**Six-axis industrial handling arm: 12 kg payload, 1550 mm reach**

**Who and why**
- Small machine shops and integrators order it from our catalogue to load machines and move parts. They install it themselves and have no robot specialist.

**Performance**
- 12 kg payload, with its centre of mass up to 80 mm ahead of the tool face and 80 mm off its axis
- 1550 mm reach to the wrist centre
- 360 N static push at the tool face without damage
- Speed: 200°/s on axes 1 to 3, 240°/s on axes 4 and 5, 480°/s on axis 6
- Total travel, axes 1 to 6: 300, 200, 200, 340, 200 and 600°
- Repeatability ±0.1 mm
- Two-shift duty, 5000 hours at a mean of 80°/s before the drives are overhauled

**Size and mass**
- At most 240 kg, for the shops' cranes
- With the wrist straight, at any roll, it enters a 240 mm square machine door 500 mm deep. No loose cables on that length.

**Must fit**
- Floor stand: four M16 on a 286 mm square
- Tool face: ISO 9409-1-50-7-M6
- Our control cabinet: 220 V, 4.5 kVA, two cables with size 16 heavy-duty plugs (power and signals)
- Gripper supply on the arm: 24 V, 1 A, six signals

**Environment and standards**
- IP56, 0 to 45 °C
- ISO 10218-1; no axis may drop when power fails

**Volume and cost**
- 300 a year
- Factory cost below 9,000 dollars

**Our shop**
- A mid-sized machinery maker with machining, sheet metal, welding and assembly. Outside suppliers cover foundry work, forging, moulding, extrusion, gear cutting, heat treatment, coating, electronics and catalogue drives.

## Design

**What the load asks of each axis**

I start from the payload at full stretch. 12 kg is 118 N. I set 170 mm from axis 1 to axis 2, 620 mm of upper arm, and a forearm of 740 mm with its axis 180 mm above axis 3. That gives 170 + 620 + √(740² + 180²) = 1552 mm to the wrist centre. The tool face is 113 mm further on and the load 80 mm beyond that and 80 mm to the side, so at worst the payload's lever is 0.97 m about axis 3 and 1.59 m about axis 2. It asks 114 and 187 N m. I estimate another 105 and 403 N m for the links, so the drives must hold about 219 and 590 N m.

At the wrist the worst lever is √(193² + 80²) = 209 mm. That is 25 N m, or 27 with the wrist's own weight, on axes 4 and 5. Axis 6 holds 118 N × 80 mm = 9.4 N m.

**Where the motors go**

A parallel linkage would keep the elbow's motor down at the shoulder. It can't pass its dead centre, so it can't give 200° at axis 3. Carrying the 4 kg motor at the elbow costs only 4 × 9.81 × 0.62 = 24 N m at axis 2. So each axis has its own drive at its joint.

Axis 2 gets a 2.4 kW motor of 7.7 N m and a 129:1 cycloidal reducer: 7.7 × 129 × 0.75 = 745 N m. That covers 590 without a balancer. Axis 3 gets 1 kW and 107.66:1, limited to 245 N m by the reducer. I choose the reducers by rated torque, not peak, because of the 5000 hours. They are bought with their own output bearings, so a link can bolt straight to an output face.

Axis 1 carries no weight about itself but must pass every cable. A motor in line would fill the centre, and cables outside would wrap round the column over 300°. So the motor stands beside the axis and drives a hollow 36.75:1 reducer through gears of 28 and 76 teeth. Ground, case-hardened gears cost more than this stage needs, because it lies ahead of the reducer. Hobbed teeth, each thinned by 0.04 mm, give 0.08 / 76 / 36.75 × 1550 = 0.044 mm of play at full reach. I therefore hob both in 42CrMo4 at 30 HRC. The drive peaks at 1077 N m. With some 95 kg m² estimated at full stretch, it reaches 250°/s in about 0.4 s, rotor inertia aside.

**Getting through the machine's door**

A motor in line with axis 5 would stand 168 mm out from the centre. With 88 mm on the other side, that makes 256 mm, too wide for the door. Instead a 200 W motor lies across the fork, 123 mm behind the axis, with a belt to an 80:1 strain wave unit. Axis 4 uses the same motor and plate in the elbow, a 2:1 belt and a hollow 50:1 unit. Axis 6 is a 100 W motor inside the wrist body, straight into a flat 50:1 unit. The wrist is 176 mm over its covers and they are 114 mm high, so its diagonal is 210 mm.

**A second bearing for the forearm**

The 360 N push acts 706 mm ahead of the axis 4 unit's bearing. That alone makes 254 N m of the 258 it allows, before any weight. I add a second preloaded crossed roller bearing, 70 × 100 × 13. In an aluminium bore its Ø100 seat would open by 100 × 11×10⁻⁶ × 25 = 0.03 mm between 20 and 45 °C. So I clamp it between a steel base and cap on the reducer's case. A spacer is faced to suit each reducer, so the two bearings don't strain against each other.

**Iron below, aluminium above**

Axis 3 has 26 N m to spare, which is 5.3 kg at 0.5 m, about the middle of forearm and fork. Iron is 2.6 times as dense as aluminium, so at equal walls it would use that up once these castings passed 3.3 kg. Forearm, fork and wrist body are therefore A356-T6, and so is the elbow, which axis 2 must lift and speed up. No axis lifts the base or the turret, and the 240 kg limit leaves room to make them of ductile iron.

The upper arm is of ductile iron too. In aluminium its window rims may see 57 MPa of the 60 the casting endures in fatigue. A crack there drops the load, and the scatter of sand castings asks for a factor of 1.5, which leaves only 60 / 1.5 = 40 MPa. Ductile iron endures some 120 MPa even at a notch, so 80 with that factor, against 57 × 590 / 542 = 62 MPa with the arm's own extra weight. The arm weighs 26 kg instead of 10, which costs axis 2 another 16.4 × 9.81 × 0.3 = 48 N m.

At 300 a year, die-casting tools for links of this size would not pay back, and milling hollow links from solid wastes most of the block. I choose sand casting. It asks for draft, 3 mm of stock on machined faces, and openings to hold the cores. The upper arm is a closed box with walls near 10 mm, and its core stands in two windows that later let the cable conduit in and out. The walls thicken toward those windows, because their rims are the weakest place. Brackets, plates and lids are cut from sheet by laser, and round steel and acetal pieces are turned.

The upper arm hangs on axis 2 by six M14 at a mean radius of 46 mm. At 55 kN each and a friction of 0.15 they hold 6 × 55 × 46 × 0.15 = 2280 N m, against a peak of 1960. A diamond pin only clocks the joint. The spigot already centres it, and a round pin would fight the spigot.

**Cables that turn with the arm**

Both cabinet cables plug into a plate at the back of the base. The leads rise through a fixed steel tube on axis 1, and 0.7 m of them takes the twist. From the turret a Ø30 conduit loops past the shoulder, runs inside the upper arm and enters the elbow parallel to axis 3. The wrist's leads pass through axis 4 and lie in four loose turns inside the forearm: 190° over 0.84 m is 226° a metre. Nothing shows ahead of the elbow, where the gripper's socket sits.

**Stops, assembly and service**

Every motor has a brake. Axis 1 stops on a steel pin in a polyurethane sleeve, 2.3° past its range; axes 2 and 3 stop on buffers 3° past theirs. The pin takes 930 J as it bends. At 257°/s the arm would bring 956 J, so the control holds axis 1 to 250°/s, or 904 J. But the rotor and the centre gear must stop too. They add about 0.0009 × 99.75² + 0.007 × 36.75² = 18 kg m² at the axis, which makes 1075 J, too much for the pin. So axis 1 must come down to 225°/s at most, where arm, rotor and gear bring 870 J. That is too near 930 on an estimated inertia: it and the motor's push during the crash have to be worked out before the speed is set. At 200°/s it would be some 690 J; if the motor's push takes even that past 930, the axis needs a stronger pin. Axes 4 to 6 have no hard stops and rely on the control's limits.

The turret goes onto the base with its reducer already in, then the shoulder drive and, in a sling, the 26 kg upper arm. Elbow and wrist are built on the bench and bolted on. The harness is drawn through before the covers close. The backup cells come out on their own lid, couplings free the wrist motors' leads, and the grease points of axes 1 to 3 are reached from outside.

**Check against the brief**

- Reach: met, 1552 mm for 1550.
- Payload: met by the drives on estimated link masses: 590 of 745 N m on axis 2, 219 of 245 on axis 3, 27 of 39 on axis 4, 27 of 29 on axis 5, 9.4 of 11 on axis 6. Axis 5 is the tightest, but the 2 N m of the wrist's own weight would have to double to reach its 29.
- 360 N push: within the drives' peaks (about 940 of 1960 N m, 420 of 612, and 43 of 56 on axis 5). The castings and the reducers' bearings are to be tested.
- Speeds: met, 250, 223, 257, 272, 275 and 540°/s for 200, 240 and 480, all below 5000 rpm at the motors. The 225°/s that axis 1 must at least come down to still meets the 200 asked, and it may go no lower than those 200.
- Travel: met, 340, 225, 220, 380, 220 and 720° for 300, 200, 200, 340, 200 and 600.
- Door: missed once a gripper is wired. The arm itself enters, 210 mm diagonal, no outside cables. The gripper's own lead runs outside from the elbow's socket. Two straps, still to be added to the model, are to hold it to the forearm, with slack for axis 4 left outside the door. Over axes 5 and 6 it must hang loose, which the brief forbids: will the buyer allow that, or pay for a hollow drive on axis 6 and a lead inside, since the pivot of axis 5 is hollow already? For that drive, its bore, a new place for its motor and the lead's twist over axis 6 have to be worked out.
- Mass: met, 226 of 240 kg.
- Stand, tool face and plugs: met, with four 18 mm holes for M16 on a 286 mm square, seven M6 and a dowel on a 50 mm circle, and two size 16 housings.
- Gripper supply: met, 24 V, 1.5 A and eight signals for 1 A and six.
- Cabinet supply: to be tested. The motors' ratings add up to 5.4 kW, so they can't all run at full power together. The control therefore caps their draw at what brakes, gripper and electronics leave of the 4.5 kVA, at the cost of slower starts.
- Repeatability, 5000 hours, IP56 and 0 to 45 °C: to be tested.
- ISO 10218-1: missed so far, because the buffers of axes 2 and 3 can't take a crash at full speed and load, nor can the pin of axis 1 at 250°/s. The rest is to be assessed. All six axes have brakes against a drop, but their torque isn't shown: at the motor axis 2 needs 590 / 129 = 4.6 N m and axis 3 219 / 107.66 = 2.0 N m, to be checked against the maker's data and by a drop test.
- Cost: not costed. Quotes for castings, gears and drives have to be added up against the 9,000 dollars before release. Sand castings, hobbed gears, catalogue drives, one motor type for axes 4 and 5, and one cover for both sides of the wrist serve it.

Some weak spots remain. The upper arm's window rims are still its weakest place, at an estimated 62 of 80 MPa, so they get strain gauges first. A full-speed crash of axis 1 bends its pin, which is then renewed; one of axis 2 or 3 drives the buffers solid. Those two need bigger buffers, sized with the lugs that carry them for full speed and load. The energy of each axis, the buffers' stroke and the strength of lugs and stops have to be worked out. The shoulder's lifting lug must make way, and some of the 25° and 20° that these axes travel beyond the brief may be lost. End play in reducer 1, the grip on the first cable, water at the earth lug and a possible shrinkage void in the turret need checking on the first arm. The last two can hurt someone, so every earth lug is lacquered once tightened, and the foundry tests every turret by ultrasound.

The model below still lacks the bigger buffers, the lower speed of axis 1, the straps and a way inside for the gripper's lead. All four must be settled before its release.

design.py (build123d, millimetres) builds the pieces and their assembly, and ends with product, the parts list, where each made piece names the folder of its shop programs. Its other words: bodies: what moves as one, the first standing still; joins: how the copies of a body hold; joints: a tree, each at 0 in the pose drawn; couples: gears, screws, belts and cables; cables: drawn only; order: each copy with the way it comes from, and how far; show: about six seconds of the product at work; stands: false if it is held, hung or bolted down; mounted: what a wall, door or bench holds; yearly: how many are made in a year; spec: the ratings, loads, sizes and flows of such a product; drives: what moves each axis; tools: tool points with their payload; unit: two parts of one bought reducer or screw. Part 1 of 5:

FILE: design.py
"""Six-axis handling arm, 12 kg at 1550 mm: castings, drives, harness and the data of the product."""

import functools
import math
from bisect import bisect
from itertools import accumulate
from typing import NamedTuple

from build123d import *


# ---------------------------------------------------------------- axes
SHOULDER_X, SHOULDER_Z = 170, 470  # axis 2 from axis 1 and from the floor
UPPER_ARM_LENGTH = 620
ELBOW_OFFSET = 180  # axis 4 above axis 3
FOREARM_LENGTH = 740  # axis 3 to the wrist centre
FLANGE_X = 113  # wrist centre to the tool face
LEAN = 13  # the upper arm leans back; the forearm is level
HUB_Y = -112  # output faces of axes 2 and 3

XP, XN, YP, YN, ZP, ZN = (1, 0, 0), (-1, 0, 0), (0, 1, 0), (0, -1, 0), (0, 0, 1), (0, 0, -1)
UP = (Align.CENTER, Align.CENTER, Align.MIN)
DOWN = (Align.CENTER, Align.CENTER, Align.MAX)

# ---------------------------------------------------------------- shop sizes
STOCK = 3  # on cast faces that are machined
DRAFT = 1.5
LEAD_IN = 0.6  # chamfer at seats and spigots
PILOT_PLAY = 0.04  # off the diameter of each spigot
PRINT = 35  # cores run this far out into the sand
PITCH = {3: 0.5, 4: 0.7, 5: 0.8, 6: 1, 8: 1.25, 10: 1.5, 12: 1.75, 14: 2, 16: 1.5, 20: 1.5, 25: 1.5}
TAP_DRILL = {3: 2.5, 4: 3.3, 5: 4.2, 6: 5, 8: 6.8, 10: 8.5, 12: 10.2, 16: 14.5, 20: 18.5}
CLEAR = {3: 3.4, 4: 4.5, 5: 5.5, 6: 6.6, 8: 9, 10: 11, 12: 13.5, 14: 15.5}
HEAD = {3: (5.5, 2.5), 4: (7, 3), 5: (8.5, 4), 6: (10, 5), 8: (13, 6), 10: (16, 8), 12: (18, 10), 14: (21, 12)}  # ISO 4762: head, key


class Cut(NamedTuple):
    """A machined feature. A face or spigot is cleared from depth above its points; all else goes in by depth."""

    name: str
    kind: str  # face, spigot, edge, pocket, slot (an arc through its three points), seat, bore, sink, drill, ream, tap
    way: tuple  # toward the tool
    at: list
    size: object  # a diameter, (long, wide, corner radius), or a spigot's (diameter, diameter cleared)
    depth: float = 2 * STOCK
    cored: float = 0  # diameter that is open before the cut


def facing(point, way):
    """The plane at a point that looks along way; its x is the piece's x, or y if it looks along x."""
    return Plane(origin=point, x_dir=YP if abs(way[0]) > 0.5 else XP, z_dir=way)


def ring(centre, way, circle, count, start=0):
    """Points evenly spaced on a bolt circle."""
    turns = [math.radians(start + 360 * k / count) for k in range(count)]
    return [tuple(facing(centre, way).from_local_coords((circle / 2 * math.cos(t), circle / 2 * math.sin(t)))) for t in turns]


def polar(radius, angle):
    return radius * math.cos(math.radians(angle)), radius * math.sin(math.radians(angle))


def shifted(points, way, by):
    return [tuple(Vector(p) + Vector(way) * by) for p in points]


def drilled_depth(cut):
    """A tapped hole is drilled three pitches past its thread."""
    return cut.depth + 3 * PITCH[cut.size]


def machine(cuts):
    """Takes the features out of the part that is being built."""
    for cut in cuts:
        if cut.kind == "slot":
            add(arc_slot(cut), mode=Mode.SUBTRACT)
            continue
        with Locations(*[facing(p, cut.way).location for p in cut.at]):
            align = UP if cut.kind == "face" else DOWN
            if cut.kind == "spigot":
                r, far, high = cut.size[0] / 2, cut.size[1] / 2, cut.depth
                add(turned([(r, 0), (far, 0), (far, high + STOCK), (r - LEAD_IN, high + STOCK), (r - LEAD_IN, high), (r, high - LEAD_IN)]), mode=Mode.SUBTRACT)
            elif isinstance(cut.size, tuple):
                add(slab(*cut.size, cut.depth if cut.kind == "face" else -cut.depth), mode=Mode.SUBTRACT)
            elif cut.kind == "seat":
                r = cut.size / 2
                add(turned([(0, 0), (r + LEAD_IN, 0), (r, -LEAD_IN), (r, -cut.depth), (0, -cut.depth)]), mode=Mode.SUBTRACT)
            elif cut.kind == "tap":
                r, core, floor = cut.size / 2, TAP_DRILL[cut.size] / 2, -drilled_depth(cut)
                add(turned([(0, 0), (r, 0), (r, -cut.depth), (core, -cut.depth), (core, floor), (0, floor)]), mode=Mode.SUBTRACT)
            else:
                Cylinder(cut.size / 2, cut.depth, align=align, mode=Mode.SUBTRACT)


def arc_slot(cut):
    mouth = facing(cut.at[1], cut.way)
    with BuildPart(mode=Mode.PRIVATE) as solid:
        with BuildSketch(mouth):
            SlotArc(Edge.make_three_point_arc(*[mouth.to_local_coords(Vector(p)) for p in cut.at]), cut.size)
        extrude(amount=cut.depth, dir=-mouth.z_dir)
    return solid.part


def blend_in(builder, solid, radius):
    """Joins a solid to the casting that is being built, with a fillet along their seam."""
    add(solid)
    fillet(builder.edges(Select.NEW), radius)


def turned(profile, corners=(), at=Plane.XY):
    """A solid of revolution about z through (radius, z) points; corners lists (point, radius) to round."""
    with BuildPart(mode=Mode.PRIVATE) as solid:
        with BuildSketch(Plane.XZ) as half:
            with BuildLine():
                Polyline(*profile, close=True)
            make_face()
            for point, radius in corners:
                fillet(half.vertices().sort_by_distance(point)[0], radius)
        revolve(axis=Axis.Z)
    return at.location * solid.part


def slab(long, wide, corner, high, taper=0, at=Plane.XY):
    """A block with round corners that stands on a plane, or hangs under it."""
    with BuildPart(mode=Mode.PRIVATE) as solid:
        with BuildSketch(at):
            RectangleRounded(long, wide, corner)
        extrude(amount=high, taper=taper)
    return solid.part


def eased(block, radius):
    """A block with the edges round both of its ends rounded, as a pattern has them."""
    return block.fillet(radius, [e for end in block.faces() if len(end.edges()) > 4 for e in end.edges()])


def bead(start, end, d):
    """A round rib with round ends."""
    run, r = Vector(end) - Vector(start), d / 2
    return turned([(0, 0), (r, 0), (r, run.length), (0, run.length)], [((r, z), r - 1) for z in (0, run.length)], Plane(origin=start, z_dir=run))


def prism(corners, radius, high, taper=0, at=Plane.XY):
    """A polygon with round corners, extruded from a plane."""
    if sum(a[0] * b[1] - a[1] * b[0] for a, b in zip(corners, [*corners[1:], corners[0]])) < 0:
        corners = corners[::-1]
    with BuildPart(mode=Mode.PRIVATE) as solid:
        with BuildSketch(at) as plan:
            with BuildLine():
                Polyline(*corners, close=True)
            make_face()
            if radius:
                fillet(plan.vertices(), radius)
        extrude(amount=abs(high), dir=at.z_dir * math.copysign(1, high), taper=taper)
    return solid.part


def draft_block(x0, x1, far, parting):
    """Narrows both ways from the parting; a casting cut to it has draft on its ends at x0 and x1, and on its side at far."""
    with BuildPart(mode=Mode.PRIVATE) as block:
        with BuildSketch(parting):
            with Locations((x0 + 0.2, far - 0.2)):
                Rectangle(x1 - x0 - 0.4, 400, align=(Align.MIN, Align.MAX))
        extrude(amount=100, both=True, taper=1.1)
    return block.part


def mirrored(half):
    """A closed outline from its half on one side of the first axis."""
    return [*half, *[(a, -b) for a, b in reversed(half) if b]]


# ---------------------------------------------------------------- lofted links
def outline_at(x, y0, y1, z0, z1, n, mid, slope, side):
    """The outline across X at x: y0 to y1 wide at height mid, z0 to z1 high. n: 2 an ellipse, 3 full, 6 nearly square; (above, below) if they differ. Both halves lean in from mid by slope, the draft."""
    y, half, edges = (y0 + y1) / 2, (y1 - y0) / 2, []
    for high, power in zip((z1 - mid, z0 - mid), n if isinstance(n, tuple) else (n, n)):
        if abs(high) < 1e-6:
            edges.append(Edge.make_line((x, y1, mid), (x, y0, mid)))
            continue
        lean = min(slope * abs(high), 0.6 * half)
        turns = [k * math.pi / 400 for k in range(401)]
        rise = [abs(math.sin(t)) ** (2 / power) if 0 < k < 400 else 0 for k, t in enumerate(turns)]
        fine = [Vector(x, y + (half - lean * r) * math.copysign(abs(math.cos(t)) ** (2 / power), math.cos(t)), mid + high * r) for t, r in zip(turns, rise)]
        run = [0, *accumulate((b - a).length for a, b in zip(fine, fine[1:]))]
        spots = [(bisect(run, s := run[-1] * k / 12) - 1, s) for k in range(1, 12)]
        points = [fine[0], *(fine[i] + (fine[i + 1] - fine[i]) * ((s - run[i]) / (run[i + 1] - run[i])) for i, s in spots), fine[-1]]
        ways = [Vector(0, -lean, way * high).normalized() * (run[-1] / 12) for way in (1, -1)]
        edges.append(Edge.make_spline(points, ways, parameters=list(range(13)), scale=False))
    return Wire([edges[side < 0], Edge.make_line((x, y0, mid), (x, y1, mid))] if side else edges)


def rounded(s, depth, how):
    """Rows that close the end s over depth: a "dome", a barrel about "y" or "z" (which narrows at its tip, for draft), or "flat" with an edge of that radius."""
    x, y0, y1, z0, z1, n, mid = s
    y, out = (y0 + y1) / 2, []
    for f in (0.12, 0.2, 0.3, 0.4, 0.5, 0.6, 0.7, 0.8, 0.87, 0.93, 0.97, 0.99, 1):
        fy, fz = {"dome": (f, f), "y": (1, f), "z": (f, 1 - (1 - f) ** 4 * 1.3), "flat": (1, 1)}[how]
        edge = abs(depth) * (1 - f) * (how == "flat")
        out.append((x + depth * (1 - math.sqrt(1 - f * f)), y + (y0 - y) * fy + edge, y + (y1 - y) * fy - edge, mid + (z0 - mid) * fz + edge, mid + (z1 - mid) * fz - edge, n, mid))
    return out


def even(rows):
    """Rows at even steps, on curves that pass through the given ones and never overshoot them: a loft through uneven sections bulges."""
    flat = [(*r[:5], *(r[5] if isinstance(r[5], tuple) else (r[5], r[5])), r[6]) for r in rows]
    steps = [math.hypot(b[0] - a[0], max(abs(v - u) for u, v in zip(a[1:5], b[1:5]))) for a, b in zip(flat, flat[1:])]
    rates = [[(v - u) / h for u, v in zip(a, b)] for a, b, h in zip(flat, flat[1:], steps)]
    slopes = [rates[0], *([2 * p * q / (p + q) if p * q > 0 else 0 for p, q in zip(a, b)] for a, b in zip(rates, rates[1:])), rates[-1]]
    out, count = [], min(max(round(sum(steps) / 15), 20), 40)
    for i in range(count):
        s, k = i * sum(steps) / (count - 1), 0
        while k < len(steps) - 1 and s > steps[k]:
            s, k = s - steps[k], k + 1
        t, h = s / steps[k], steps[k]
        r = [(1 + 2 * t) * (1 - t) ** 2 * a + t * (1 - t) ** 2 * h * p + t * t * (3 - 2 * t) * b + t * t * (t - 1) * h * q for a, b, p, q in zip(flat[k], flat[k + 1], slopes[k], slopes[k + 1])]
        out.append((*r[:5], (r[5], r[6]), r[7]))
    return out


def laid(rows, wall, start, end, past):
    rows = [(*r[:5], r[5] if len(r) > 5 else 2.5, r[6] if len(r) > 6 else (r[3] + r[4]) / 2) for r in rows]
    if wall:
        slope = lambda k, i: (rows[min(k + 1, len(rows) - 1)][i] - rows[max(k - 1, 0)][i]) / (rows[min(k + 1, len(rows) - 1)][0] - rows[max(k - 1, 0)][0])
        rows = [(r[0], *(r[i] + wall * math.hypot(1, slope(k, i)) * (1 if i % 2 else -1) for i in range(1, 5)), *r[5:]) for k, r in enumerate(rows)]
    for way, how in ((1, start), (-1, end)):
        first, rest = (rows[0], rows[1:]) if way > 0 else (rows[-1], rows[-2::-1])
        first = (first[0] + way * (wall if how else -past * bool(wall)), *first[1:])
        rows = ((rounded(first, way * max(how[0] - wall, 1), how[1]) if how else [first]) + rest)[::way]
    return even(rows)


def body(rows, wall=0.0, start=None, end=None, side=0, past=1.0, draft=1.5, at=Plane.XY):
    """A smooth solid along X through rows (x, y0, y1, z0, z1, n, mid); n and mid may be left off; mid = z0 (a flat bottom) is for solid bodies with square or dome ends only.
    start, end: (depth, "dome", "y", "z" or "flat") closes that end inside the first or last x, round or with an edge radius, and the next row lies further in than depth; None cuts it square and leaves it open.
    With wall: the room inside, which runs past an open end. side: 1 or -1 gives only what lies above or below mid; a room then reaches 1 past it, so that a half shell is the one less the other. at: where X, Y and Z lie."""
    rows = [(*r[:6], r[6] - side * bool(wall)) for r in laid(rows, wall, start, end, past)]
    near = [(rows[max(k - 1, 0)], rows[min(k + 1, len(rows) - 1)]) for k in range(len(rows))]
    steep = [min(math.hypot(1, max(abs(b[1] - a[1]), abs(b[2] - a[2])) / (b[0] - a[0])), 4) for a, b in near]
    return Solid.make_loft([at * outline_at(*r, math.tan(math.radians(draft)) * s, side) for r, s in zip(rows, steep)])


# ---------------------------------------------------------------- bought drives
class Servo(NamedTuple):
    """An AC servo motor. Its flange is on z = 0, its shaft points to +z and its sockets to +x."""

    frame: float
    stator: float  # lengths of the three sections behind the flange
    brake: float
    encoder: float
    cap: float  # diameter of the encoder's cap
    pilot: float
    circle: float
    screw: int
    ear: float  # thickness of the flange
    shaft: float
    shaft_long: float
    key: float
    draw: int  # thread in the shaft's end
    socket: float  # of the power plug, behind the flange


J1_SERVO = Servo(130, 84, 36, 48, 92, 110, 145, 8, 12, 22, 46, 6, 0, 102)
J2_SERVO = Servo(130, 144, 44, 40, 92, 110, 145, 8, 12, 22, 50, 6, 6, 166)
J3_SERVO = Servo(80, 88, 36, 26, 72, 70, 90, 6, 8, 19, 35, 6, 5, 106)
WRIST_SERVO = Servo(60, 52, 28, 20, 56, 50, 70, 5, 7, 14, 27, 5, 0, 66)  # axes 4 and 5
J6_SERVO = Servo(40, 52, 28, 20, 38, 30, 46, 4, 5, 8, 20, 3, 3, 40)


class Reducer(NamedTuple):
    """A reducer with its own output bearing. Its seat is on z = 0 and its output face looks to +z."""

    flange: float
    thick: float
    circle: float
    screws: int
    screw: int
    body: float  # pilot on both sides of the flange
    behind: float  # body below the seat
    out_z: float
    out_d: float
    out_screw: int
    ratio: float


J1_REDUCER = Reducer(250, 24, 232, 12, 10, 199, 22, 51, 170, 12, 36.75)
J2_REDUCER = Reducer(189, 24, 174, 16, 8, 160, 32, 42, 135, 14, 129)
J3_REDUCER = Reducer(133, 20, 123, 16, 5, 113, 24, 38, 94, 10, 107.66)
J4_REDUCER = Reducer(115, 9, 102, 12, 4, 90, 27.5, 21, 76, 4, 50)
J5_REDUCER = Reducer(79, 7, 71, 8, 4, 62, 7, 30, 48, 4, 80)
J6_REDUCER = Reducer(79, 7, 71, 16, 3, 62, 9, 11, 48, 4, 50)
OUTPUT_SPIGOT = 2  # each output face enters its link by this much
DOWEL = 6
# The spigot centres each output of axes 1 to 3, and a diamond pin only clocks it: the pin is relieved toward the axis and away from it,
# so that its hole may lie nearer or further out in the reducer than in the link. DIN 6321 C, size 6
DIAMOND_HEAD, DIAMOND_TAPER, DIAMOND_LAND, DIAMOND_SHANK, DIAMOND_SHANK_LONG = 7, 4, 1, 4, 6
DIAMOND_GRIP = 0.01  # the n6 shank is over size; it is pressed into its H7 hole with retaining compound, so that the lands stay as set
# The axes are set to zero in the pose as drawn: a pin passes from link to link at axes 1 to 3, and a gauge with two pins
# enters a hole in the underside of each link at axes 4 to 6
ZERO_PIN, ZERO_SPAN = 4, 30

# ---------------------------------------------------------------- base
FOOT, FOOT_PAD, FOOT_CORNER, FOOT_HIGH, FOOT_RELIEF = 336, 125, 20, 26, 5
ANCHOR_PITCH, ANCHOR_HOLE, ANCHOR_SPOT_FACE = 286, 18, 32  # four M16 anchors
DRUM_R, DRUM_TOP, DRUM_WALL, DRUM_BLEND = 164, 168, 13, 8  # drum and box lean in by their draft
BOX_X, BOX_TOP, BOX_WALL, BOX_CORNER, BOX_EDGE = -283, 155, 11, 8, 4
BOX_PLAN = [(-60, 124), (-183, 124), (-220, 167), (BOX_X - 1, 167)]
BOX_INSIDE = [(-100, 111), (-188, 111), (-226, 153), (BOX_X + BOX_WALL + 1, 153)]
# The stop of axis 1 is a steel pin in a sleeve, met 2.3 degrees past the range. A crash bends it along its slot, by 37 degrees
# under 1430 N m, which takes 930 J; arm, rotor and gears must bring less than that at full speed and load
STOP_X, STOP_PIN, STOP_NECK, STOP_SLEEVE, STOP_SLOT = -179, 25, 20, 28, (28, 84, 12)
STOP_FOOT, STOP_ROOT, STOP_SHOULDER, STOP_TOP = 84, 120, 156, 176
PANEL_X = BOX_X - 6  # pad of the connector plate
DECK_Z, DECK_UNDER = 85, 62  # the axis 1 output stands on the deck
DECK_HOLE = 54  # as cored
HATCH, HATCH_COVER, HATCH_CIRCLE, HATCH_Z = 200, 240, 222, 9  # way in from below
PANEL_Z, PANEL, PANEL_WINDOW = 76, (286, 128, 8), (246, 92, 14)  # connector plate
PANEL_THICK = 5
GASKET, GASKET_SHEET = 1.2, 1.5  # every flat seal as fitted and as cut: squeezed by a fifth
J1_TUBE_D, J1_TUBE_BORE, J1_TUBE_SEAT, J1_TUBE_TOP = 60, 54, 61, 203
ANCHORS = [(sx * ANCHOR_PITCH / 2, sy * ANCHOR_PITCH / 2, 0) for sx, sy in ((1, 1), (-1, 1), (-1, -1), (1, -1))]
J1_OUT_CIRCLE = 142
DECK_SCREWS = ring((0, 0, DECK_UNDER), ZN, J1_OUT_CIRCLE, 9)
J1_DOWEL = (-J1_OUT_CIRCLE / 2, 0, DECK_Z)
HATCH_SCREWS = ring((0, 0, HATCH_Z), ZN, HATCH_CIRCLE, 8, 22.5)
EARTH_TURN, DRAIN = 140, (0, DRUM_R, DECK_Z + 2.5)
BASE_EARTH = (*polar(48, EARTH_TURN), DECK_UNDER)
CLAMP_AT, CLAMP_BORE, CLAMP_SPAN, CLAMP_FOOT = (-87, 0, DECK_UNDER), 30, 44, 2  # holds the harness where its twist ends
CLAMP_SCREWS = [p for side in (-1, 1) for p in shifted([CLAMP_AT], YP, side * CLAMP_SPAN / 2)]
SUMP, SUMP_DEEP, J1_OUTLET_FROM, J1_OUTLET = 94, 2, 41, (-11, DRUM_R - 1, 73.5)  # old grease leaves under the reducer
J1_ZERO = (-155, 0)
PANEL_SPOTS = [(y, z) for z in (-55, 55) for y in (-132, -44, 44, 132)]
PANEL_SCREWS = [(PANEL_X, y, PANEL_Z + z) for y, z in PANEL_SPOTS]
BASE_CUTS = [
    Cut("foot pads", "face", ZN, [(0, 0, 0)], (FOOT + 44, FOOT + 44, 40), cored=HATCH),
    Cut("hatch recess", "pocket", ZN, [(0, 0, 0)], HATCH_COVER + 4, HATCH_Z, HATCH),
    Cut("underside of the deck", "face", ZN, [(0, 0, DECK_UNDER)], HATCH - 4, cored=DECK_HOLE),
    Cut("anchor holes", "drill", ZN, ANCHORS, ANCHOR_HOLE, FOOT_HIGH + 1),
    Cut("reducer screw holes", "drill", ZN, DECK_SCREWS, CLEAR[12], DECK_Z - DECK_UNDER + 6),
    Cut("hatch threads", "tap", ZN, HATCH_SCREWS, 5, 10),
    Cut("earth thread", "tap", ZN, [BASE_EARTH], 6, 13),
    Cut("harness clamp threads", "tap", ZN, CLAMP_SCREWS, 5, 10),
    Cut("drum rim", "face", ZP, [(0, 0, DRUM_TOP)], 2 * DRUM_R + 2, cored=2 * (DRUM_R - DRUM_WALL) - 6),
    Cut("deck", "face", ZP, [(0, 0, DECK_Z + OUTPUT_SPIGOT)], 200, cored=DECK_HOLE),
    Cut("reducer output seat", "seat", ZP, [(0, 0, DECK_Z + OUTPUT_SPIGOT)], J1_REDUCER.out_d, OUTPUT_SPIGOT, DECK_HOLE),
    Cut("grease sump", "pocket", ZP, [(0, 0, DECK_Z)], SUMP, SUMP_DEEP, DECK_HOLE),
    Cut("cable tube seat", "seat", ZP, [(0, 0, DECK_Z - SUMP_DEEP)], J1_TUBE_SEAT, DECK_Z - DECK_UNDER, DECK_HOLE),
    Cut("way out of the sump", "drill", ZP, [(J1_OUTLET[0], J1_OUTLET_FROM, DECK_Z - SUMP_DEEP)], 8, 9),
    Cut("slot of the stop pin", "pocket", ZP, [(STOP_X, 0, BOX_TOP + 4)], STOP_SLOT, BOX_TOP + 4 - STOP_ROOT),
    Cut("stop pin seat", "ream", ZP, [(STOP_X, 0, STOP_ROOT)], STOP_PIN, STOP_ROOT - STOP_FOOT),
    Cut("zero hole", "ream", ZP, [(*J1_ZERO, DRUM_TOP)], ZERO_PIN, 8),
    Cut("dowel hole", "ream", ZP, [J1_DOWEL], DIAMOND_SHANK, DIAMOND_SHANK_LONG + 2),
    Cut("anchor spot faces", "sink", ZP, shifted(ANCHORS, ZP, FOOT_HIGH), ANCHOR_SPOT_FACE, 2),
    *[Cut("connector face", "edge", way, [(PANEL_X - 10, 0, PANEL_Z + way[2] * 73)], (20, 330, 2), 75) for way in (ZN, ZP)],
    Cut("connector plate threads", "tap", XN, PANEL_SCREWS, 5, 10),
    Cut("drain of the well", "drill", YP, [DRAIN], 8, 28),
    Cut("drain of the slot", "drill", YP, [(STOP_X + 3, BOX_PLAN[1][1], STOP_ROOT + 4)], 8, 88),
    Cut("grease outlet", "drill", YP, [J1_OUTLET], TAP_DRILL[12], J1_OUTLET[1] - J1_OUTLET_FROM + 5),
    Cut("grease plug thread", "tap", YP, [J1_OUTLET], 12, 14),
]


@functools.cache
def base_form():
    """The base as its pattern shapes it: foot, drum with the reducer's well, and connector box."""
    parting = Plane.XY.offset(FOOT_RELIEF)
    well, lean = DRUM_R - DRUM_WALL, (DRUM_TOP - FOOT_RELIEF) * math.tan(math.radians(1.1))
    with BuildPart() as form:
        add(prism(mirrored(BOX_PLAN), BOX_CORNER, BOX_TOP - FOOT_RELIEF, 1.1, parting))
        fillet(form.faces().sort_by(Axis.Z)[-1].edges(), BOX_EDGE)
        blend_in(form, turned([(0, FOOT_RELIEF), (DRUM_R, FOOT_RELIEF), (DRUM_R - lean, DRUM_TOP + STOCK), (0, DRUM_TOP + STOCK)]), DRUM_BLEND)
        add(slab(24, PANEL[0] + 10, 2, PANEL_Z + PANEL[1] / 2 + 3 - FOOT_RELIEF, 1.1, parting.shift_origin((PANEL_X - STOCK - 1 + 12, 0, FOOT_RELIEF))))
        with BuildSketch(parting) as pads:
            with GridLocations(FOOT - FOOT_PAD, FOOT - FOOT_PAD, 2, 2):
                Rectangle(FOOT_PAD, FOOT_PAD)
            fillet(pads.vertices().sort_by_distance((0, 0))[-4:], FOOT_CORNER)
        extrude(pads.sketch, FOOT_HIGH - FOOT_RELIEF, taper=DRAFT)
        extrude(pads.sketch, -FOOT_RELIEF - STOCK, taper=DRAFT)
        add(slab(FOOT - 5, FOOT - 5, 24, FOOT_HIGH - FOOT_RELIEF - 1, DRAFT, parting))
        cove = turned([(140, FOOT_HIGH - 3), (DRUM_R + 14, FOOT_HIGH - 3), (DRUM_R - 0.3, FOOT_HIGH + 0.6), (DRUM_R - 3, FOOT_HIGH + 18), (140, FOOT_HIGH + 18)], [((DRUM_R - 0.3, FOOT_HIGH + 0.6), DRUM_BLEND + 1)])
        add(cove & slab(FOOT - 7, FOOT - 7, 24, 60, DRAFT, parting))
        side = BOX_PLAN[0][1] - 0.4
        fillets = [(FOOT_HIGH - 3, side + 12), (FOOT_HIGH + 0.6, side), (FOOT_HIGH + 14, side - 2.4)]
        cove = prism(mirrored(fillets), 0, 80, at=Plane(origin=(-100, 0, 0), x_dir=ZP, z_dir=XN))
        add(cove.fillet(DRUM_BLEND, cove.edges().filter_by(Axis.X).group_by(Axis.Z)[1]) & slab(FOOT - 7, FOOT - 7, 24, 60, DRAFT, parting))  # where the box stands on the foot
        floor, pad, top = DECK_Z - 2, DECK_Z + OUTPUT_SPIGOT + STOCK, DRUM_TOP + 2 * STOCK
        add(turned([(0, pad), (92, pad), (98, floor), (well - 5, floor), (well - 2, top), (0, top)], [((well - 5, floor), 8)]), mode=Mode.SUBTRACT)
    return form.part


@functools.cache
def base_room():
    """The core under the deck and in the box, with its prints through the hatch, the deck and the connector window."""
    wall, roof, floor = DRUM_R - DRUM_WALL - 1, DECK_UNDER + 5, 26
    with BuildPart() as room:
        add(turned([(0, -PRINT), (HATCH / 2 - 3, -PRINT), (HATCH / 2, FOOT_RELIEF), (HATCH / 2, floor), (wall, floor), (wall, roof), (103, roof), (96, DECK_UNDER - STOCK), (28, DECK_UNDER - STOCK), (26, DECK_Z + PRINT), (0, DECK_Z + PRINT)],
                   [((wall, floor), 8), ((wall, roof), 8)]))
        box = prism(mirrored(BOX_INSIDE), 6, BOX_TOP - 2 * BOX_WALL - FOOT_RELIEF, at=Plane.XY.offset(FOOT_RELIEF + BOX_WALL))
        add(box.fillet(5, box.edges().filter_by(Plane.XY)) - Solid.make_cylinder(DRUM_R - 1, DRUM_TOP))
        add(slab(150, roof - floor - 6, 8, 70, at=facing((-120, 0, (roof + floor) / 2), XN)))  # cable way
        add(slab(*PANEL_WINDOW, 40, at=facing((BOX_X + 20, 0, PANEL_Z), XN)))
        lid = facing((STOP_X, 0, BOX_TOP), ZP)
        add([slab(62, 102, 14, STOP_ROOT - 8 - BOX_TOP, at=lid.shift_origin((STOP_X + 10, 0, BOX_TOP))), slab(46, 60, 20, STOP_FOOT - 8 - BOX_TOP, at=lid)], mode=Mode.SUBTRACT)  # boss of the stop pin
        add(slab(22, 100, 4, STOP_ROOT - 7 - BOX_TOP, at=lid.shift_origin((STOP_X + 3, 70, BOX_TOP))), mode=Mode.SUBTRACT)  # rib for its drain
        add(slab(22, 76, 4, 10, at=facing((J1_OUTLET[0], 122, DECK_UNDER), ZP)), mode=Mode.SUBTRACT)  # rib for the grease outlet
    return room.part


def make_base():
    with BuildPart() as base:
        add(base_form())
        add(base_room(), mode=Mode.SUBTRACT)
        machine(BASE_CUTS)
    return base.part


# ---------------------------------------------------------------- turret
DISC_R, DISC_UNDER, DISC_TOP = 163, 172, 213
SKIRT_Z = DECK_Z + J1_REDUCER.out_z  # seat of the axis 1 reducer's case
GEAR_ROOM_R, GEAR_ROOM_TOP = 94, 196
J1_MOTOR_AT = (-40, 96)  # on the far side
# The gears are hobbed to size in steel of 30 HRC, so that no quench warps them; the motor's peak puts 560 MPa on flanks that bear 750.
J1_MODULE, PINION_TEETH, WHEEL_TEETH, BACKLASH = 2, 28, 76, 0.04
BARREL_R, BARREL_FRONT, BARREL_BACK = 100, -105, -18
BARREL_WALL = 18  # behind the motor's flange; its threads end blind in it, short of the reducer's grease
J2_SEAT = HUB_Y + J2_REDUCER.out_z - OUTPUT_SPIGOT
COLUMN_WALL, COLUMN_FOOT_BLEND, COLUMN_TOP_BLEND, COLUMN_ROOF = 13, 12, 8, 356
COLUMN = {  # plans of the column by height: front, near side, rear, and the far side
    200: [(156, 0), (146, -56), (112, -110), (56, -146), (0, -148), (-52, -122), (-78, -68), (-62, -6), (0, 36), (80, 52), (140, 46)],
    250: [(170, -6), (158, -52), (118, -92), (60, -120), (2, -128), (-48, -108), (-70, -62), (-54, -10), (4, 28), (86, 40), (150, 32)],
    292: [(186, -22), (174, -54), (128, -80), (72, -102), (16, -108), (-28, -92), (-48, -58), (-34, -16), (16, 12), (96, 20), (166, 12)],
    328: [(202, -36), (190, -62), (146, -76), (98, -92), (58, -96), (26, -84), (14, -56), (26, -24), (60, -6), (116, 0), (182, -6)],
    364: [(216, -46), (204, -66), (164, -75), (124, -78), (88, -77), (63, -72), (56, -55), (64, -32), (90, -20), (134, -16), (196, -20)],
    430: [(236, -54), (222, -74), (182, -78), (142, -78), (108, -77), (86, -72), (80, -55), (88, -36), (110, -26), (152, -25), (214, -28)],
}
FRONT_RIB = [(205, 130, 156, -34, 34), (222, 138, 171, -38, 38), (258, 150, 188, -42, 34), (412, 205, 256, -78, -20), (440, 215, 258, -78, -24)]  # z, x from, x to, y from, y to
COLUMN_BEAD = (146, -73, 336), (177, -46, 270), 14  # stiffens the near side under the barrel: ends, diameter
STRIKER_WIDE, STRIKER_NOSE, STRIKER_X, STRIKER_Z = 44, 20, (151, 166, 187), (DISC_UNDER - 13, STOP_TOP + 4, 256)  # its nose meets the stop of axis 1
TRANSPORT_LUGS, TRANSPORT_LUGS_AT = (46, 368, 6, 30), (112, 0, DISC_TOP - 5)
# Four M12 eyes stand round the centre of mass; the arm is lifted by them, under a spreader
EYE_SEAT, EYE_SEAT_DEEP = 32, 2
LIFTING_EYES = [[(x, side * y, z - EYE_SEAT_DEEP) for side in (-1, 1)] for x, y, z in ((TRANSPORT_LUGS_AT[0], 166, TRANSPORT_LUGS_AT[2] + TRANSPORT_LUGS[3]), (-134, 40, DISC_TOP))]
J2_STOP, J2_STOP_R, J2_STOP_Y, J2_STOP_ANGLES = (44, 34, 5, 58), 113, -53, (-58, -124)
CABLE_LUG, CABLE_LUG_AT = (34, 24, 3, 40), (-58, -62, 270)  # for a tool's cables
MOTOR_PAD, MOTOR_ROOM = (134, 132, 8, -36), (144, 136, 11)
# The column is closed: the cables of motors 1 and 2 leave it by glands in a plate on its far side
GLAND_AT, GLAND_PLATE, GLAND_WINDOW, GLAND_PLATE_THICK, GLAND_THREAD = (88, 40, 300), (88, 68, 7), (58, 50, 8), 5, 16
GLAND_SPOTS, GLAND_PLATE_SPOTS = ([(sx * u, sy * v) for sx in (-1, 1) for sy in (-1, 1)] for u, v in ((16, 14), (37, 27)))
GLAND_SCREWS = [tuple(facing(GLAND_AT, YP).from_local_coords(p)) for p in GLAND_PLATE_SPOTS]
J1_SEAL, GUIDE_D, GUIDE_THICK, GUIDE_WAY = (J1_TUBE_D, 80, 8), 68, 4, 46  # behind the seal lies the cables' guide
GUIDE_Z = GEAR_ROOM_TOP + J1_SEAL[2]
GUARD_Y, GUARD_TOP, GUARD_THICK = -168, 294, 3
GUARD_SCREWS = [(-140, -108, GUARD_TOP), (-72, -108, GUARD_TOP)]
GUARD_BRACKET, GUARD_BRACKET_Y, GUARD_BRACKET_THICK = [(-30, 205), (-78, 205), (-158, 268), (-158, GUARD_TOP + STOCK), (-50, GUARD_TOP + STOCK)], -97, 22
GUARD_EAR, GUARD_EAR_Z, GUARD_EAR_THICK = [(-186, -163), (-153, -163), (-141, -100), (-160, -100)], 275, 15
# The conduit's elbow stands too near the disc to be turned: it is pushed into a plain bore, and two screws hold its flange on a pad
TURRET_FITTING, FITTING_BORE, FITTING_AIM, FITTING_PITCH, FITTING_PAD = (-22, -114, 246), 25, 15, 44, (44, 58, 14, -36)
FITTING_SCREWS = ring(TURRET_FITTING, YN, FITTING_PITCH, 2, 90 + FITTING_AIM)
LIFTING_LUG = (SHOULDER_X - 24, -60, SHOULDER_Z + 120)
J1_CASE_SCREWS = ring((0, 0, SKIRT_Z), ZN, J1_REDUCER.circle, J1_REDUCER.screws, 22)
J1_MOTOR_SCREWS = ring((*J1_MOTOR_AT, DISC_TOP + 1), ZP, J1_SERVO.circle, 4, 45)
J1_NIPPLE = (-84, 8, DISC_TOP - 2)  # each reducer takes its grease on the motor's side, and gives up the old on the output side
SHOULDER = (SHOULDER_X, J2_SEAT, SHOULDER_Z)
J2_CASE_SCREWS = ring(SHOULDER, YN, J2_REDUCER.circle, J2_REDUCER.screws, 11.25)  # here and at axis 3 nothing covers the heads in the joint's gap
J2_MOTOR_SCREWS = ring((SHOULDER_X, BARREL_BACK, SHOULDER_Z), YP, J2_SERVO.circle, 4, 45)
J2_NIPPLE = (SHOULDER_X, BARREL_BACK, SHOULDER_Z + 74)
J2_LUG_ANGLES = (0, 63)  # the buffers of axes 2 and 3 touch 3 degrees past each end of the range
BUFFER_Z, ZERO_Z, LUG_END_Z = -16, -26, -31  # from the upper arm's hub faces
J2_ZERO_WAY = tuple(Plane.XZ.from_local_coords(polar(1, 90 + LEAN + sum(J2_LUG_ANGLES) / 2)))
TURRET_CUTS = [
    Cut("reducer face", "face", ZN, [(0, 0, SKIRT_Z)], 270, cored=2 * GEAR_ROOM_R - 4),
    Cut("reducer seat", "seat", ZN, [(0, 0, SKIRT_Z)], J1_REDUCER.body, J1_REDUCER.behind + 1, 2 * GEAR_ROOM_R - 4),
    Cut("gear room ceiling", "face", ZN, [(0, 0, GEAR_ROOM_TOP)], 174, cored=38),
    Cut("seal seat", "seat", ZN, [(0, 0, GEAR_ROOM_TOP)], *J1_SEAL[1:], 38),
    Cut("cable guide seat", "seat", ZN, [(0, 0, GUIDE_Z)], GUIDE_D, GUIDE_THICK, 38),
    Cut("way for the cable guide", "pocket", ZN, [(0, 0, GUIDE_Z + GUIDE_THICK)], GUIDE_WAY, 8, 38),
    Cut("reducer threads", "tap", ZN, J1_CASE_SCREWS, 10, 18),
    Cut("axis 1 motor face", "face", ZP, [(*J1_MOTOR_AT, DISC_TOP + 1)], MOTOR_ROOM),
    Cut("axis 1 motor seat", "seat", ZP, [(*J1_MOTOR_AT, DISC_TOP + 1)], J1_SERVO.pilot, 6),
    Cut("pinion room", "pocket", ZP, [(*J1_MOTOR_AT, DISC_TOP - 5)], 66, 43),
    Cut("axis 1 motor threads", "tap", ZP, J1_MOTOR_SCREWS, 8, 10.5),
    Cut("lifting lug", "face", ZP, [LIFTING_LUG], (44, 50, 11)),
    Cut("eye bolt thread", "tap", ZP, [LIFTING_LUG], 10, 16),
    Cut("guard pad", "face", ZP, [(-106, -108, GUARD_TOP)], (120, 40, 11)),
    Cut("guard threads", "tap", ZP, GUARD_SCREWS, 5, 11),
    *[Cut("seats of the lifting eyes", "sink", ZP, shifted(pair, ZP, STOCK), EYE_SEAT, STOCK) for pair in LIFTING_EYES],
    *[Cut("threads of the lifting eyes", "tap", ZP, pair, 12, 23) for pair in LIFTING_EYES],
    Cut("grease port spot face", "sink", ZP, shifted([J1_NIPPLE], ZP, 3), 14, 3),
    Cut("axis 1 grease port", "tap", ZP, [J1_NIPPLE], 6, 19),
    Cut("axis 1 zero hole", "ream", ZP, [(*J1_ZERO, DISC_TOP)], ZERO_PIN, DISC_TOP - DISC_UNDER + 1),
    Cut("conduit pad", "face", YN, shifted([TURRET_FITTING], XP, 6), (64, 62, 16), 36),
    Cut("conduit bore", "drill", YN, [TURRET_FITTING], FITTING_BORE, 20),
    Cut("conduit elbow threads", "tap", YN, FITTING_SCREWS, 5, 10),
    Cut("barrel front", "face", YN, [(SHOULDER_X, BARREL_FRONT, SHOULDER_Z)], 2 * BARREL_R + 8, cored=150),
    Cut("flange recess", "pocket", YN, [(SHOULDER_X, BARREL_FRONT, SHOULDER_Z)], J2_REDUCER.flange + 1, J2_SEAT - BARREL_FRONT, 150),
    Cut("axis 2 reducer seat", "seat", YN, [SHOULDER], J2_REDUCER.body, J2_REDUCER.behind + 2, 150),
    Cut("axis 2 motor seat", "seat", YP, [(SHOULDER_X, BARREL_BACK, SHOULDER_Z)], J2_SERVO.pilot, 20, 100),
    Cut("axis 2 reducer threads", "tap", YN, J2_CASE_SCREWS, 8, 19),
    Cut("barrel back", "face", YP, [(SHOULDER_X, BARREL_BACK, SHOULDER_Z)], 2 * BARREL_R + 8, 16, 100),
    Cut("axis 2 motor threads", "tap", YP, J2_MOTOR_SCREWS, 8, 10.5),
    Cut("axis 2 grease port", "tap", YP, [J2_NIPPLE], 6, 20),
    Cut("gland plate face", "face", YP, [GLAND_AT], (GLAND_PLATE[0] + 12, GLAND_PLATE[1] + 8, 11)),
    Cut("gland plate threads", "tap", YP, GLAND_SCREWS, 5, 11),
    Cut("axis 2 zero hole", "ream", J2_ZERO_WAY, shifted([(SHOULDER_X, HUB_Y - ZERO_Z, SHOULDER_Z)], J2_ZERO_WAY, BARREL_R + 1), ZERO_PIN, 8),
]


def column(wall=0.0):
    """The turret's column, or with a wall the room in it."""
    plans = []
    for level, (z, points) in enumerate(COLUMN.items()):
        ahead = [Vector(*points[(k + 1) % len(points)]) - Vector(*points[k - 1]) for k in range(len(points))]
        inward = [Vector(a.Y, -a.X).normalized() for a in ahead]
        steep = [1 + 0.25 * min(level, 3) * (k in (5, 6, 7)) for k in range(len(points))]  # the rear wall leans over as it rises
        plans.append(Wire([Edge.make_spline([Vector(*p, z) + n * wall * s for p, n, s in zip(points, inward, steep)], periodic=True, parameters=list(range(len(points) + 1)))]))
    solid = Solid.make_loft(plans)
    return solid & Solid.make_cylinder(2 * DISC_R, COLUMN_ROOF - DISC_TOP, Plane.XY.offset(DISC_TOP)) if wall else solid


@functools.cache
def turret_form():
    """The turret's outside as cast: disc and skirt, column, shoulder barrel, stops, lugs and the guard's bracket."""
    shoulder, motor_pad = facing((SHOULDER_X, 0, SHOULDER_Z), YN), facing((*J1_MOTOR_AT, DISC_TOP + 1 + STOCK), ZP)
    with BuildPart() as form:
        add(turned([(0, SKIRT_Z - STOCK), (126, SKIRT_Z - STOCK), (127, 154), (143, 157), (144, DISC_UNDER), (DISC_R, DISC_UNDER), (DISC_R - 1, DISC_TOP), (0, DISC_TOP)],
                   [((DISC_R - 1, DISC_TOP), 4), ((127, 154), 4), ((143, 157), 4)]))
        blend_in(form, column(), COLUMN_FOOT_BLEND)
        blend_in(form, turned([(0, -BARREL_BACK - STOCK), (BARREL_R, -BARREL_BACK - STOCK), (BARREL_R, STOCK - BARREL_FRONT), (0, STOCK - BARREL_FRONT)], at=shoulder), COLUMN_TOP_BLEND)
        add(Solid.make_loft([Wire.make_polygon([(x0, y0, z), (x1 - 4, y0, z), (x1, y0 + 4, z), (x1, y1 - 4, z), (x1 - 4, y1, z), (x0, y1, z)]) for z, x0, x1, y0, y1 in FRONT_RIB], ruled=True))
        (rear, rim, front), (tip, neck, top) = STRIKER_X, STRIKER_Z
        add(slab(front - rear, STRIKER_WIDE, 4, top - neck, at=facing(((front + rear) / 2, 0, neck), ZP)))
        add(slab(front - rear, STRIKER_NOSE, 2, neck - DISC_UNDER, at=facing(((front + rear) / 2, 0, DISC_UNDER), ZP)))
        add(slab(front - rim, STRIKER_NOSE, 2, tip - DISC_UNDER, DRAFT, facing(((front + rim) / 2, 0, DISC_UNDER), ZP)))
        add(slab(GLAND_PLATE[0] + 4, GLAND_PLATE[1] + 4, GLAND_PLATE[2] + 2, -76, at=facing(shifted([GLAND_AT], YP, STOCK)[0], YP)))
        add(eased(slab(*TRANSPORT_LUGS, at=facing(TRANSPORT_LUGS_AT, ZP)), 2.5))
        add(slab(*MOTOR_PAD, at=motor_pad))
        for angle in J2_STOP_ANGLES:
            add(eased(slab(*J2_STOP, at=Plane(shoulder.location * Rot(0, 0, angle) * Pos(J2_STOP_R, 0, -J2_STOP_Y))), 3))
        blend_in(form, slab(24, 30, 6, -33, at=facing(shifted([LIFTING_LUG], ZP, STOCK)[0], ZP)), 5)
        blend_in(form, slab(*CABLE_LUG, at=facing(CABLE_LUG_AT, ZP)), 3)
        add(bead(*COLUMN_BEAD))
        blend_in(form, prism(GUARD_BRACKET, 5, GUARD_BRACKET_THICK, at=Plane.XZ.offset(-GUARD_BRACKET_Y)), 4)
        add(slab(*FITTING_PAD, at=facing(shifted([TURRET_FITTING], YN, STOCK)[0], YN)))
        add(prism(GUARD_EAR, 3, GUARD_EAR_THICK, at=Plane.XY.offset(GUARD_EAR_Z)))
        add(slab(*MOTOR_ROOM, J1_SERVO.frame, at=motor_pad), mode=Mode.SUBTRACT)
    return form.part


@functools.cache
def turret_rooms():
    """Two cores: the gear room with the cable well, the column's hollow and the gland plate's window, and the shoulder's bore."""
    shoulder = facing((SHOULDER_X, 0, SHOULDER_Z), YN)
    with BuildPart() as room:
        add(column(COLUMN_WALL))
        add(slab(MOTOR_ROOM[0] + 16, MOTOR_ROOM[1] + 16, 19, J1_SERVO.frame, at=facing((*J1_MOTOR_AT, DISC_TOP - 1), ZP)), mode=Mode.SUBTRACT)  # wall beside the motor
        add(turned([(0, SKIRT_Z - PRINT), (GEAR_ROOM_R - 2, SKIRT_Z - PRINT), (GEAR_ROOM_R, DISC_UNDER), (GEAR_ROOM_R, GEAR_ROOM_TOP), (86, GEAR_ROOM_TOP), (82, GEAR_ROOM_TOP - STOCK), (19.5, GEAR_ROOM_TOP - STOCK), (19.5, DISC_TOP + 3), (0, DISC_TOP + 3)],
                   [((GEAR_ROOM_R, GEAR_ROOM_TOP), 5)]))
        add(slab(*GLAND_WINDOW, -80 - PRINT, at=facing(shifted([GLAND_AT], YP, PRINT)[0], YP)))
        add(slab(80, 90, 12, 50, at=facing(Vector(TURRET_FITTING) + (8, 17, -10), YN)), mode=Mode.SUBTRACT)  # wall behind the conduit's pad
    wall = BARREL_WALL - BARREL_BACK
    bore = turned([(0, -PRINT), (51, -PRINT), (51, wall), (77.5, wall), (77.5, PRINT - BARREL_FRONT), (0, PRINT - BARREL_FRONT)], [], shoulder)
    return room.part, bore


def make_turret():
    with BuildPart() as turret:
        add(turret_form())
        add(turret_rooms(), mode=Mode.SUBTRACT)
        machine(TURRET_CUTS)
    return turret.part


# ---------------------------------------------------------------- upper arm: x along it, y backward, z out from the hub faces
ARM_PARTING, ARM_DRAFT = 20, 3
ARM_ROWS = [  # x, front edge, back edge, inner face, outer face, fullness above and below the parting
    (-91, -91, 91, 2, 44, (8, 8)),
    (6, -90, 91, 2, 45, (8, 8)),
    (54, -76, 98, 2, 52, (6, 7)),
    (90, -53, 102, 2, 60, (5, 6)),
    (122, -30, 105, 2, 66, (4.5, 5)),
    (156, -14, 106, 2, 69, (4.5, 4)),
    (200, -4, 106, 2, 70, (4.5, 4)),
    (300, -1, 106, 2, 70, (4.5, 4)),
    (400, -4, 106, 2, 70, (4.5, 4)),
    (450, -13, 100, 2, 70, (4.5, 4)),
    (500, -28, 89, 2, 68, (4.5, 4)),
    (545, -46, 78, 2, 65, (4.5, 5)),
    (585, -65, 73, 2, 62, (4.5, 6)),
    (614, -72, 72, 2, 60, (4.5, 7)),
    (UPPER_ARM_LENGTH + 72, -72, 72, 2, 58, (4.5, 7)),
]
ARM_OUTER = 70
LOW_WINDOW = [(20, 56), (76, 78), (112, 84), (142, 54), (150, 10), (104, -32), (50, -52)]
TOP_WINDOW = [(482, 54), (482, 6), (540, -22), (590, -20), (676, -14), (676, 20), (590, 36), (525, 60)]
LOW_RAMP, TOP_RAMP = [(0, 40), (72, 40), (92, 24), (170, 24)], [(470, 24), (535, 24), (586, 49), (690, 66)]  # floors of the two windows: x, z
# The walls grow from 10 in the closed box to over 20 where the windows open it, and spread from each rim down to the floor.
# The peak of axis 1 with the payload then puts up to 62 MPa on the rims. The iron endures 120, or 80 with 1.5 for the scatter of castings
ARM_CHANNEL = [  # x, front wall, back wall, floor, roof
    (96, -6, 70, 17, 50), (122, 0, 75, 16, 54), (156, 8, 82, 12, 57), (200, 11, 90, 11, 59), (300, 10, 95, 11, 61),
    (400, 8, 92, 11, 60), (450, 4, 80, 11, 58), (500, -4, 63, 14, 56), (540, -10, 43, 21, 54),
]
WINDOW_RIM, WINDOW_SPREAD = 64, 18
ARM_PAD, ARM_PAD_PITCH, ARM_PADS, ARM_PAD_Z = (27, 76, 6), 54, [(222, 50), (353, 50)], 76  # bosses for a tool's hoses
INNER_PAD, INNER_PAD_AT = (86, 94, 6), (302, 52, -2)  # a flat on the inner face
HUB_PAD_R, HUB_DISH = (78, 61), [(0, 38), (66, 38), (72, 62), (0, 62)]

J2_OUT_SPOTS = [polar(r, a + turn) for turn in (0, 180) for r, a in ((48, -38), (43, -73), (48, -108))]
J3_OUT_SPOTS = [polar(r, a + turn) for turn in (0, 180) for r, a in ((37, -57), (34, -90), (37, -123))]
J2_DOWEL_SPOT, J3_DOWEL_SPOT = polar(50, 197), polar(38, 0)
J2_HEAD_Z, J3_HEAD_Z = 28.5, 45.5  # seats of the washers
HUB_WASHERS = {2: (15, 24, 2.5), 3: (10.5, 18, 1.6)}  # DIN 433
GREASE_OUTLETS = [(0, 17, 38), (UPPER_ARM_LENGTH, 17, 53)]  # behind the conduit


class StopLug(NamedTuple):
    """A lug on the arm's inner side with a buffer on each flank."""

    hub: float
    angles: tuple  # at which the two stops stand when they touch
    stop: float  # half the thickness of a stop
    radius: float
    buffer: float  # its diameter and its height
    stud: int

    def flank(self, k, out=0):
        """A point of a flank, further out than the buffer's middle."""
        (x, y), (u, v) = polar(self.radius + out, self.angles[k]), polar(self.stop + self.buffer, self.angles[k] + (90, -90)[k])
        return self.hub + x + u, y + v

    def way(self, k):
        """Out of a flank, which leans by its draft."""
        return (*polar(math.cos(math.radians(DRAFT)), self.angles[k] - (90, -90)[k]), -math.sin(math.radians(DRAFT)))

    def outline(self):
        half = self.buffer / 2 + 2
        return [self.flank(0, -half), self.flank(0, half), self.flank(1, half), self.flank(1, -half)]

    def cuts(self):
        way, rim = (*polar(1, sum(self.angles) / 2), 0), [(a + b) / 2 for a, b in zip(*self.outline()[1:3])]
        return [*[Cut("buffer thread", "tap", self.way(k), [(*self.flank(k), BUFFER_Z)], self.stud, BUFFER_STUD + 2) for k in (0, 1)],
                Cut("zero hole", "ream", way, [(*rim, ZERO_Z)], ZERO_PIN, self.buffer + 2)]


BUFFER_STUD = 10
STOP_LUGS = {2: StopLug(0, J2_LUG_ANGLES, J2_STOP[1] / 2, 119, 30, 8), 3: StopLug(UPPER_ARM_LENGTH, (142, 192), 0, 93, 25, 6)}
CONDUIT = 30
SADDLES, SADDLE_SPAN, SADDLE_HEAD_Z = [(186, 47, 14), (446, 42, 14)], 40, 5  # screwed from the inner side
SADDLE_LINING = CONDUIT - 1  # bore of its rubber with the screws tight: it squeezes the conduit, so that both loops keep their lengths
SADDLE_SCREWS = [(x, y + side * SADDLE_SPAN / 2, SADDLE_HEAD_Z) for x, y, _ in SADDLES for side in (-1, 1)]
ARM_HUBS = [(0, 0, 0), (UPPER_ARM_LENGTH, 0, 0)]
J2_HUB_SCREWS = [(x, y, J2_HEAD_Z) for x, y in J2_OUT_SPOTS]
J3_HUB_SCREWS = [(UPPER_ARM_LENGTH + x, y, J3_HEAD_Z) for x, y in J3_OUT_SPOTS]
ARM_PAD_THREADS = [(x, y + side * ARM_PAD_PITCH / 2, ARM_PAD_Z) for x, y in ARM_PADS for side in (-1, 1)]
ARM_DOWELS = [(*J2_DOWEL_SPOT, OUTPUT_SPIGOT), (UPPER_ARM_LENGTH + J3_DOWEL_SPOT[0], J3_DOWEL_SPOT[1], OUTPUT_SPIGOT)]
UPPER_ARM_CUTS = [
    Cut("shoulder hub face", "face", ZN, ARM_HUBS[:1], 164, STOCK + 1),
    Cut("elbow hub face", "face", ZN, ARM_HUBS[1:], 130, STOCK + 1),
    Cut("axis 2 output seat", "seat", ZN, ARM_HUBS[:1], J2_REDUCER.out_d, OUTPUT_SPIGOT),
    Cut("axis 3 output seat", "seat", ZN, ARM_HUBS[1:], J3_REDUCER.out_d, OUTPUT_SPIGOT),
    Cut("axis 2 screw holes", "drill", ZN, shifted(J2_HUB_SCREWS, ZN, J2_HEAD_Z - OUTPUT_SPIGOT), CLEAR[14], J2_HEAD_Z),
    Cut("axis 3 screw holes", "drill", ZN, shifted(J3_HUB_SCREWS, ZN, J3_HEAD_Z - OUTPUT_SPIGOT), CLEAR[10], J3_HEAD_Z),
    Cut("dowel holes", "ream", ZN, ARM_DOWELS, DIAMOND_SHANK, DIAMOND_SHANK_LONG + 2),
    Cut("saddle screw recesses", "pocket", ZN, shifted(SADDLE_SCREWS, ZN, SADDLE_HEAD_Z), 12, SADDLE_HEAD_Z),
    Cut("saddle screw holes", "drill", ZN, SADDLE_SCREWS, CLEAR[4], 12),
    *[Cut("axis 2 screw recess", "slot", ZP, shifted(J2_HUB_SCREWS[k:k + 3], ZP, 15), 26, 15) for k in (0, 3)],
    *[Cut("axis 3 screw recess", "slot", ZP, shifted(J3_HUB_SCREWS[k:k + 3], ZP, 20), 21, 20) for k in (0, 3)],
    Cut("grease outlet spot face", "pocket", ZP, shifted(GREASE_OUTLETS[1:], ZP, 4), 12, 4),
    *[cut for p in GREASE_OUTLETS for cut in (Cut("grease outlet", "drill", ZP, [p], TAP_DRILL[8], p[2]), Cut("grease plug thread", "tap", ZP, [p], 8, 11))],
    *[Cut("hose pad", "face", ZP, [(x, y, ARM_PAD_Z)], (34, 84, 9), STOCK + 1) for x, y in ARM_PADS],
    Cut("hose pad threads", "tap", ZP, ARM_PAD_THREADS, 6, 12),
    *[cut for lug in STOP_LUGS.values() for cut in lug.cuts()],
]


@functools.cache
def upper_arm_form():
    """The upper arm's outside as cast: one bowed loft, with the two stop lugs, and pads at the hubs and on both faces."""
    with BuildPart() as form:
        add(body([(*row, ARM_PARTING) for row in ARM_ROWS], start=(91, "z"), end=(72, "z"), draft=ARM_DRAFT))
        for (x, y, _), r in zip(ARM_HUBS, HUB_PAD_R):
            with Locations((x, y, -STOCK)):
                Cone(r, r + 1, 16, align=UP)
        for lug in STOP_LUGS.values():
            for high, taper in ((LUG_END_Z - BUFFER_Z, DRAFT), (ARM_PARTING - 4 - BUFFER_Z, -DRAFT)):
                add(prism(lug.outline(), 2, high, taper, Plane.XY.offset(BUFFER_Z)))
        for x, y in ARM_PADS:
            blend_in(form, slab(*ARM_PAD, 20, DRAFT, facing((x, y, ARM_PAD_Z + STOCK - 20), ZP)), 3)
        add(slab(*INNER_PAD, ARM_PARTING - 2, -DRAFT, facing(INNER_PAD_AT, ZP)))
        add(turned(HUB_DISH), mode=Mode.SUBTRACT)
    return form.part


@functools.cache
def upper_arm_room():
    """The cable channel's core, with a print through each of the two windows."""
    top, rim = ARM_OUTER + PRINT, Plane.XY.offset(WINDOW_RIM)
    with BuildPart() as room:
        add(body([(*row, 3.5, ARM_PARTING + 14) for row in ARM_CHANNEL], draft=0))
        for window, corner, ramp in ((LOW_WINDOW, 36, LOW_RAMP), (TOP_WINDOW, 16, TOP_RAMP)):
            mouth = prism(window, corner, top - WINDOW_RIM, 1.2, rim) + prism(window, corner, ARM_PARTING - WINDOW_RIM, WINDOW_SPREAD, rim)
            add(mouth & prism([*ramp, (ramp[-1][0], top + 1), (ramp[0][0], top + 1)], 0, 240, at=Plane.XZ.offset(-120)))
        for x, y, z in SADDLES:
            add(slab(16, 58, 4, -12, -3, facing((x, y, z), ZP)), mode=Mode.SUBTRACT)
        add(slab(58, 56, 8, -12, -3, facing((116, 42, 20), ZP)), mode=Mode.SUBTRACT)  # square pad under the conduit's bend
    return room.part


def make_upper_arm():
    with BuildPart() as arm:
        add(upper_arm_form())
        add(upper_arm_room(), mode=Mode.SUBTRACT)
        machine(UPPER_ARM_CUTS)
    return arm.part


# ---------------------------------------------------------------- elbow: origin on axis 3, under the forearm's axis
ELBOW_REAR, ELBOW_FRONT, ELBOW_WALL = 18, 197.5, 8
ELBOW_ROWS = [  # x, half width, underside, top, fullness above and below axis 4
    (ELBOW_REAR - STOCK, 68, 10, 248, (2.2, 5)),
    (58, 68, 12, 248, (2.2, 5)),
    (88, 68, 28, 248, (2.1, 5)),
    (120, 67, 58, 247, (2, 4.5)),
    (150, 67, 86, 247, (2, 3.6)),
    (176, 66, 105, 246, (2, 2.7)),
    (ELBOW_FRONT + STOCK, 65, 114, 245, (2, 2)),
]
ELBOW_INSIDE = [(ELBOW_REAR + 14, 68, 40, 244, (2.2, 6)), (58, 68, 40, 244, (2.2, 6)), (88, 68, 44, 244, (2.1, 5)), (114, 67, 60, 243, (2, 4.5)), (140, 67, 80, 243, (2, 3.8))]  # less the wall
KEEL = [(50, 58, 14, 8), (63, 66, 12, 14), (88, 67, 26.5, 20), (120, 66.5, 56.5, 20), (150, 64, 84.5, 21), (180, 52, 111, 26)]  # flat flanks with a broad bevel: x, half width, underside, bevel
REAR_WINDOW = [(92, 47.5), (196, 47.5), (232, 27)]  # z, half width
J3_CABLE_WAY = [(10, 30), (40, 10), (84, 64), (44, 92)]  # x, z
J3_BARREL_R, J3_BARREL_FRONT, J3_BARREL_BACK, J3_BARREL_BLEND = 78, -104, 64, 12
STOP_SECTOR, STOP_SECTOR_Y = [(72, 0), (102, 0), (102, 22), (90, 28), (90, 44), (90, 60), (102, 63), (102, 84), (72, 84), (72, 56), (72, 28)], -82  # radius, angle
J3_SEAT = HUB_Y + J3_REDUCER.out_z - OUTPUT_SPIGOT
J3_MOTOR_Y = -30
J3_COVER_TURN = 12
# The forearm runs in two preloaded crossed roller bearings: the reducer's, and one of like size that is clamped in steel on the reducer's case.
# They halve its moment, warm or cold: of 460 N m at the peak of axis 3 the reducer takes about 230, and allows 258
J4_SEAT, J4_BEARING_X, J4_BEARING, J4_SEAL = 143, 169, (70, 100, 13), (95, 120, 8)
J4_SEAL_X = ELBOW_FRONT - J4_SEAL[2]  # the seal stands on a shoulder of its own
J4_BELT, J4_LEDGE = (28, 56, 78), 93  # teeth of the two pulleys and the belt; seat of the motor plate
BELT_PITCH = 3
BOSS_X, BOSS_Z, BOSS_Y, BOSS = 93, 169, -86, (86, 86, 6)  # the harness enters here
BOSS_WINDOW, BOSS_WINDOW_X = (58, 74, 14), -2
PLATE_THICK, MOTOR_PLATE_THICK = 3, 5


def belt_centres(small, large, teeth):
    """The distance between two pulleys at which the belt is taut."""
    r1, r2, c = small * BELT_PITCH / math.tau, large * BELT_PITCH / math.tau, teeth * BELT_PITCH / 3
    for _ in range(30):
        a = math.asin((r1 - r2) / c)
        c = (teeth * BELT_PITCH - r1 * (math.pi + 2 * a) - r2 * (math.pi - 2 * a)) / (2 * math.cos(a))
    return c


J4_MOTOR_Z = ELBOW_OFFSET - belt_centres(*J4_BELT)
MOTOR_PLATE, SLOT_PLAY = (66, 88, 8), 3  # the plate slides in to take its belt, and is drawn back by a spring gauge
PLATE_WASHER = (4.3, 12, 1.6)  # DIN 7349, bridges a slot
PLATE_SLOTS = [(along, across) for along in (-17, 17) for across in (-38, 38)]
J3_CASE_SCREWS = ring((0, J3_SEAT, 0), YN, J3_REDUCER.circle, J3_REDUCER.screws, 11.25)
J3_MOTOR_SCREWS = ring((0, J3_MOTOR_Y, 0), YP, J3_SERVO.circle, 4, 45)
J3_NIPPLE = (2 - J3_BARREL_R, J3_SEAT + J3_REDUCER.behind, 0)  # on the back of the barrel
COUPLING, COUPLING_PITCH, COUPLING_EAR = (36, 20, 2, 10), 27, 3  # a plug and socket in the wrist's leads
COUPLING_SPOTS = [(-8, side * COUPLING_PITCH / 2) for side in (-1, 1)]
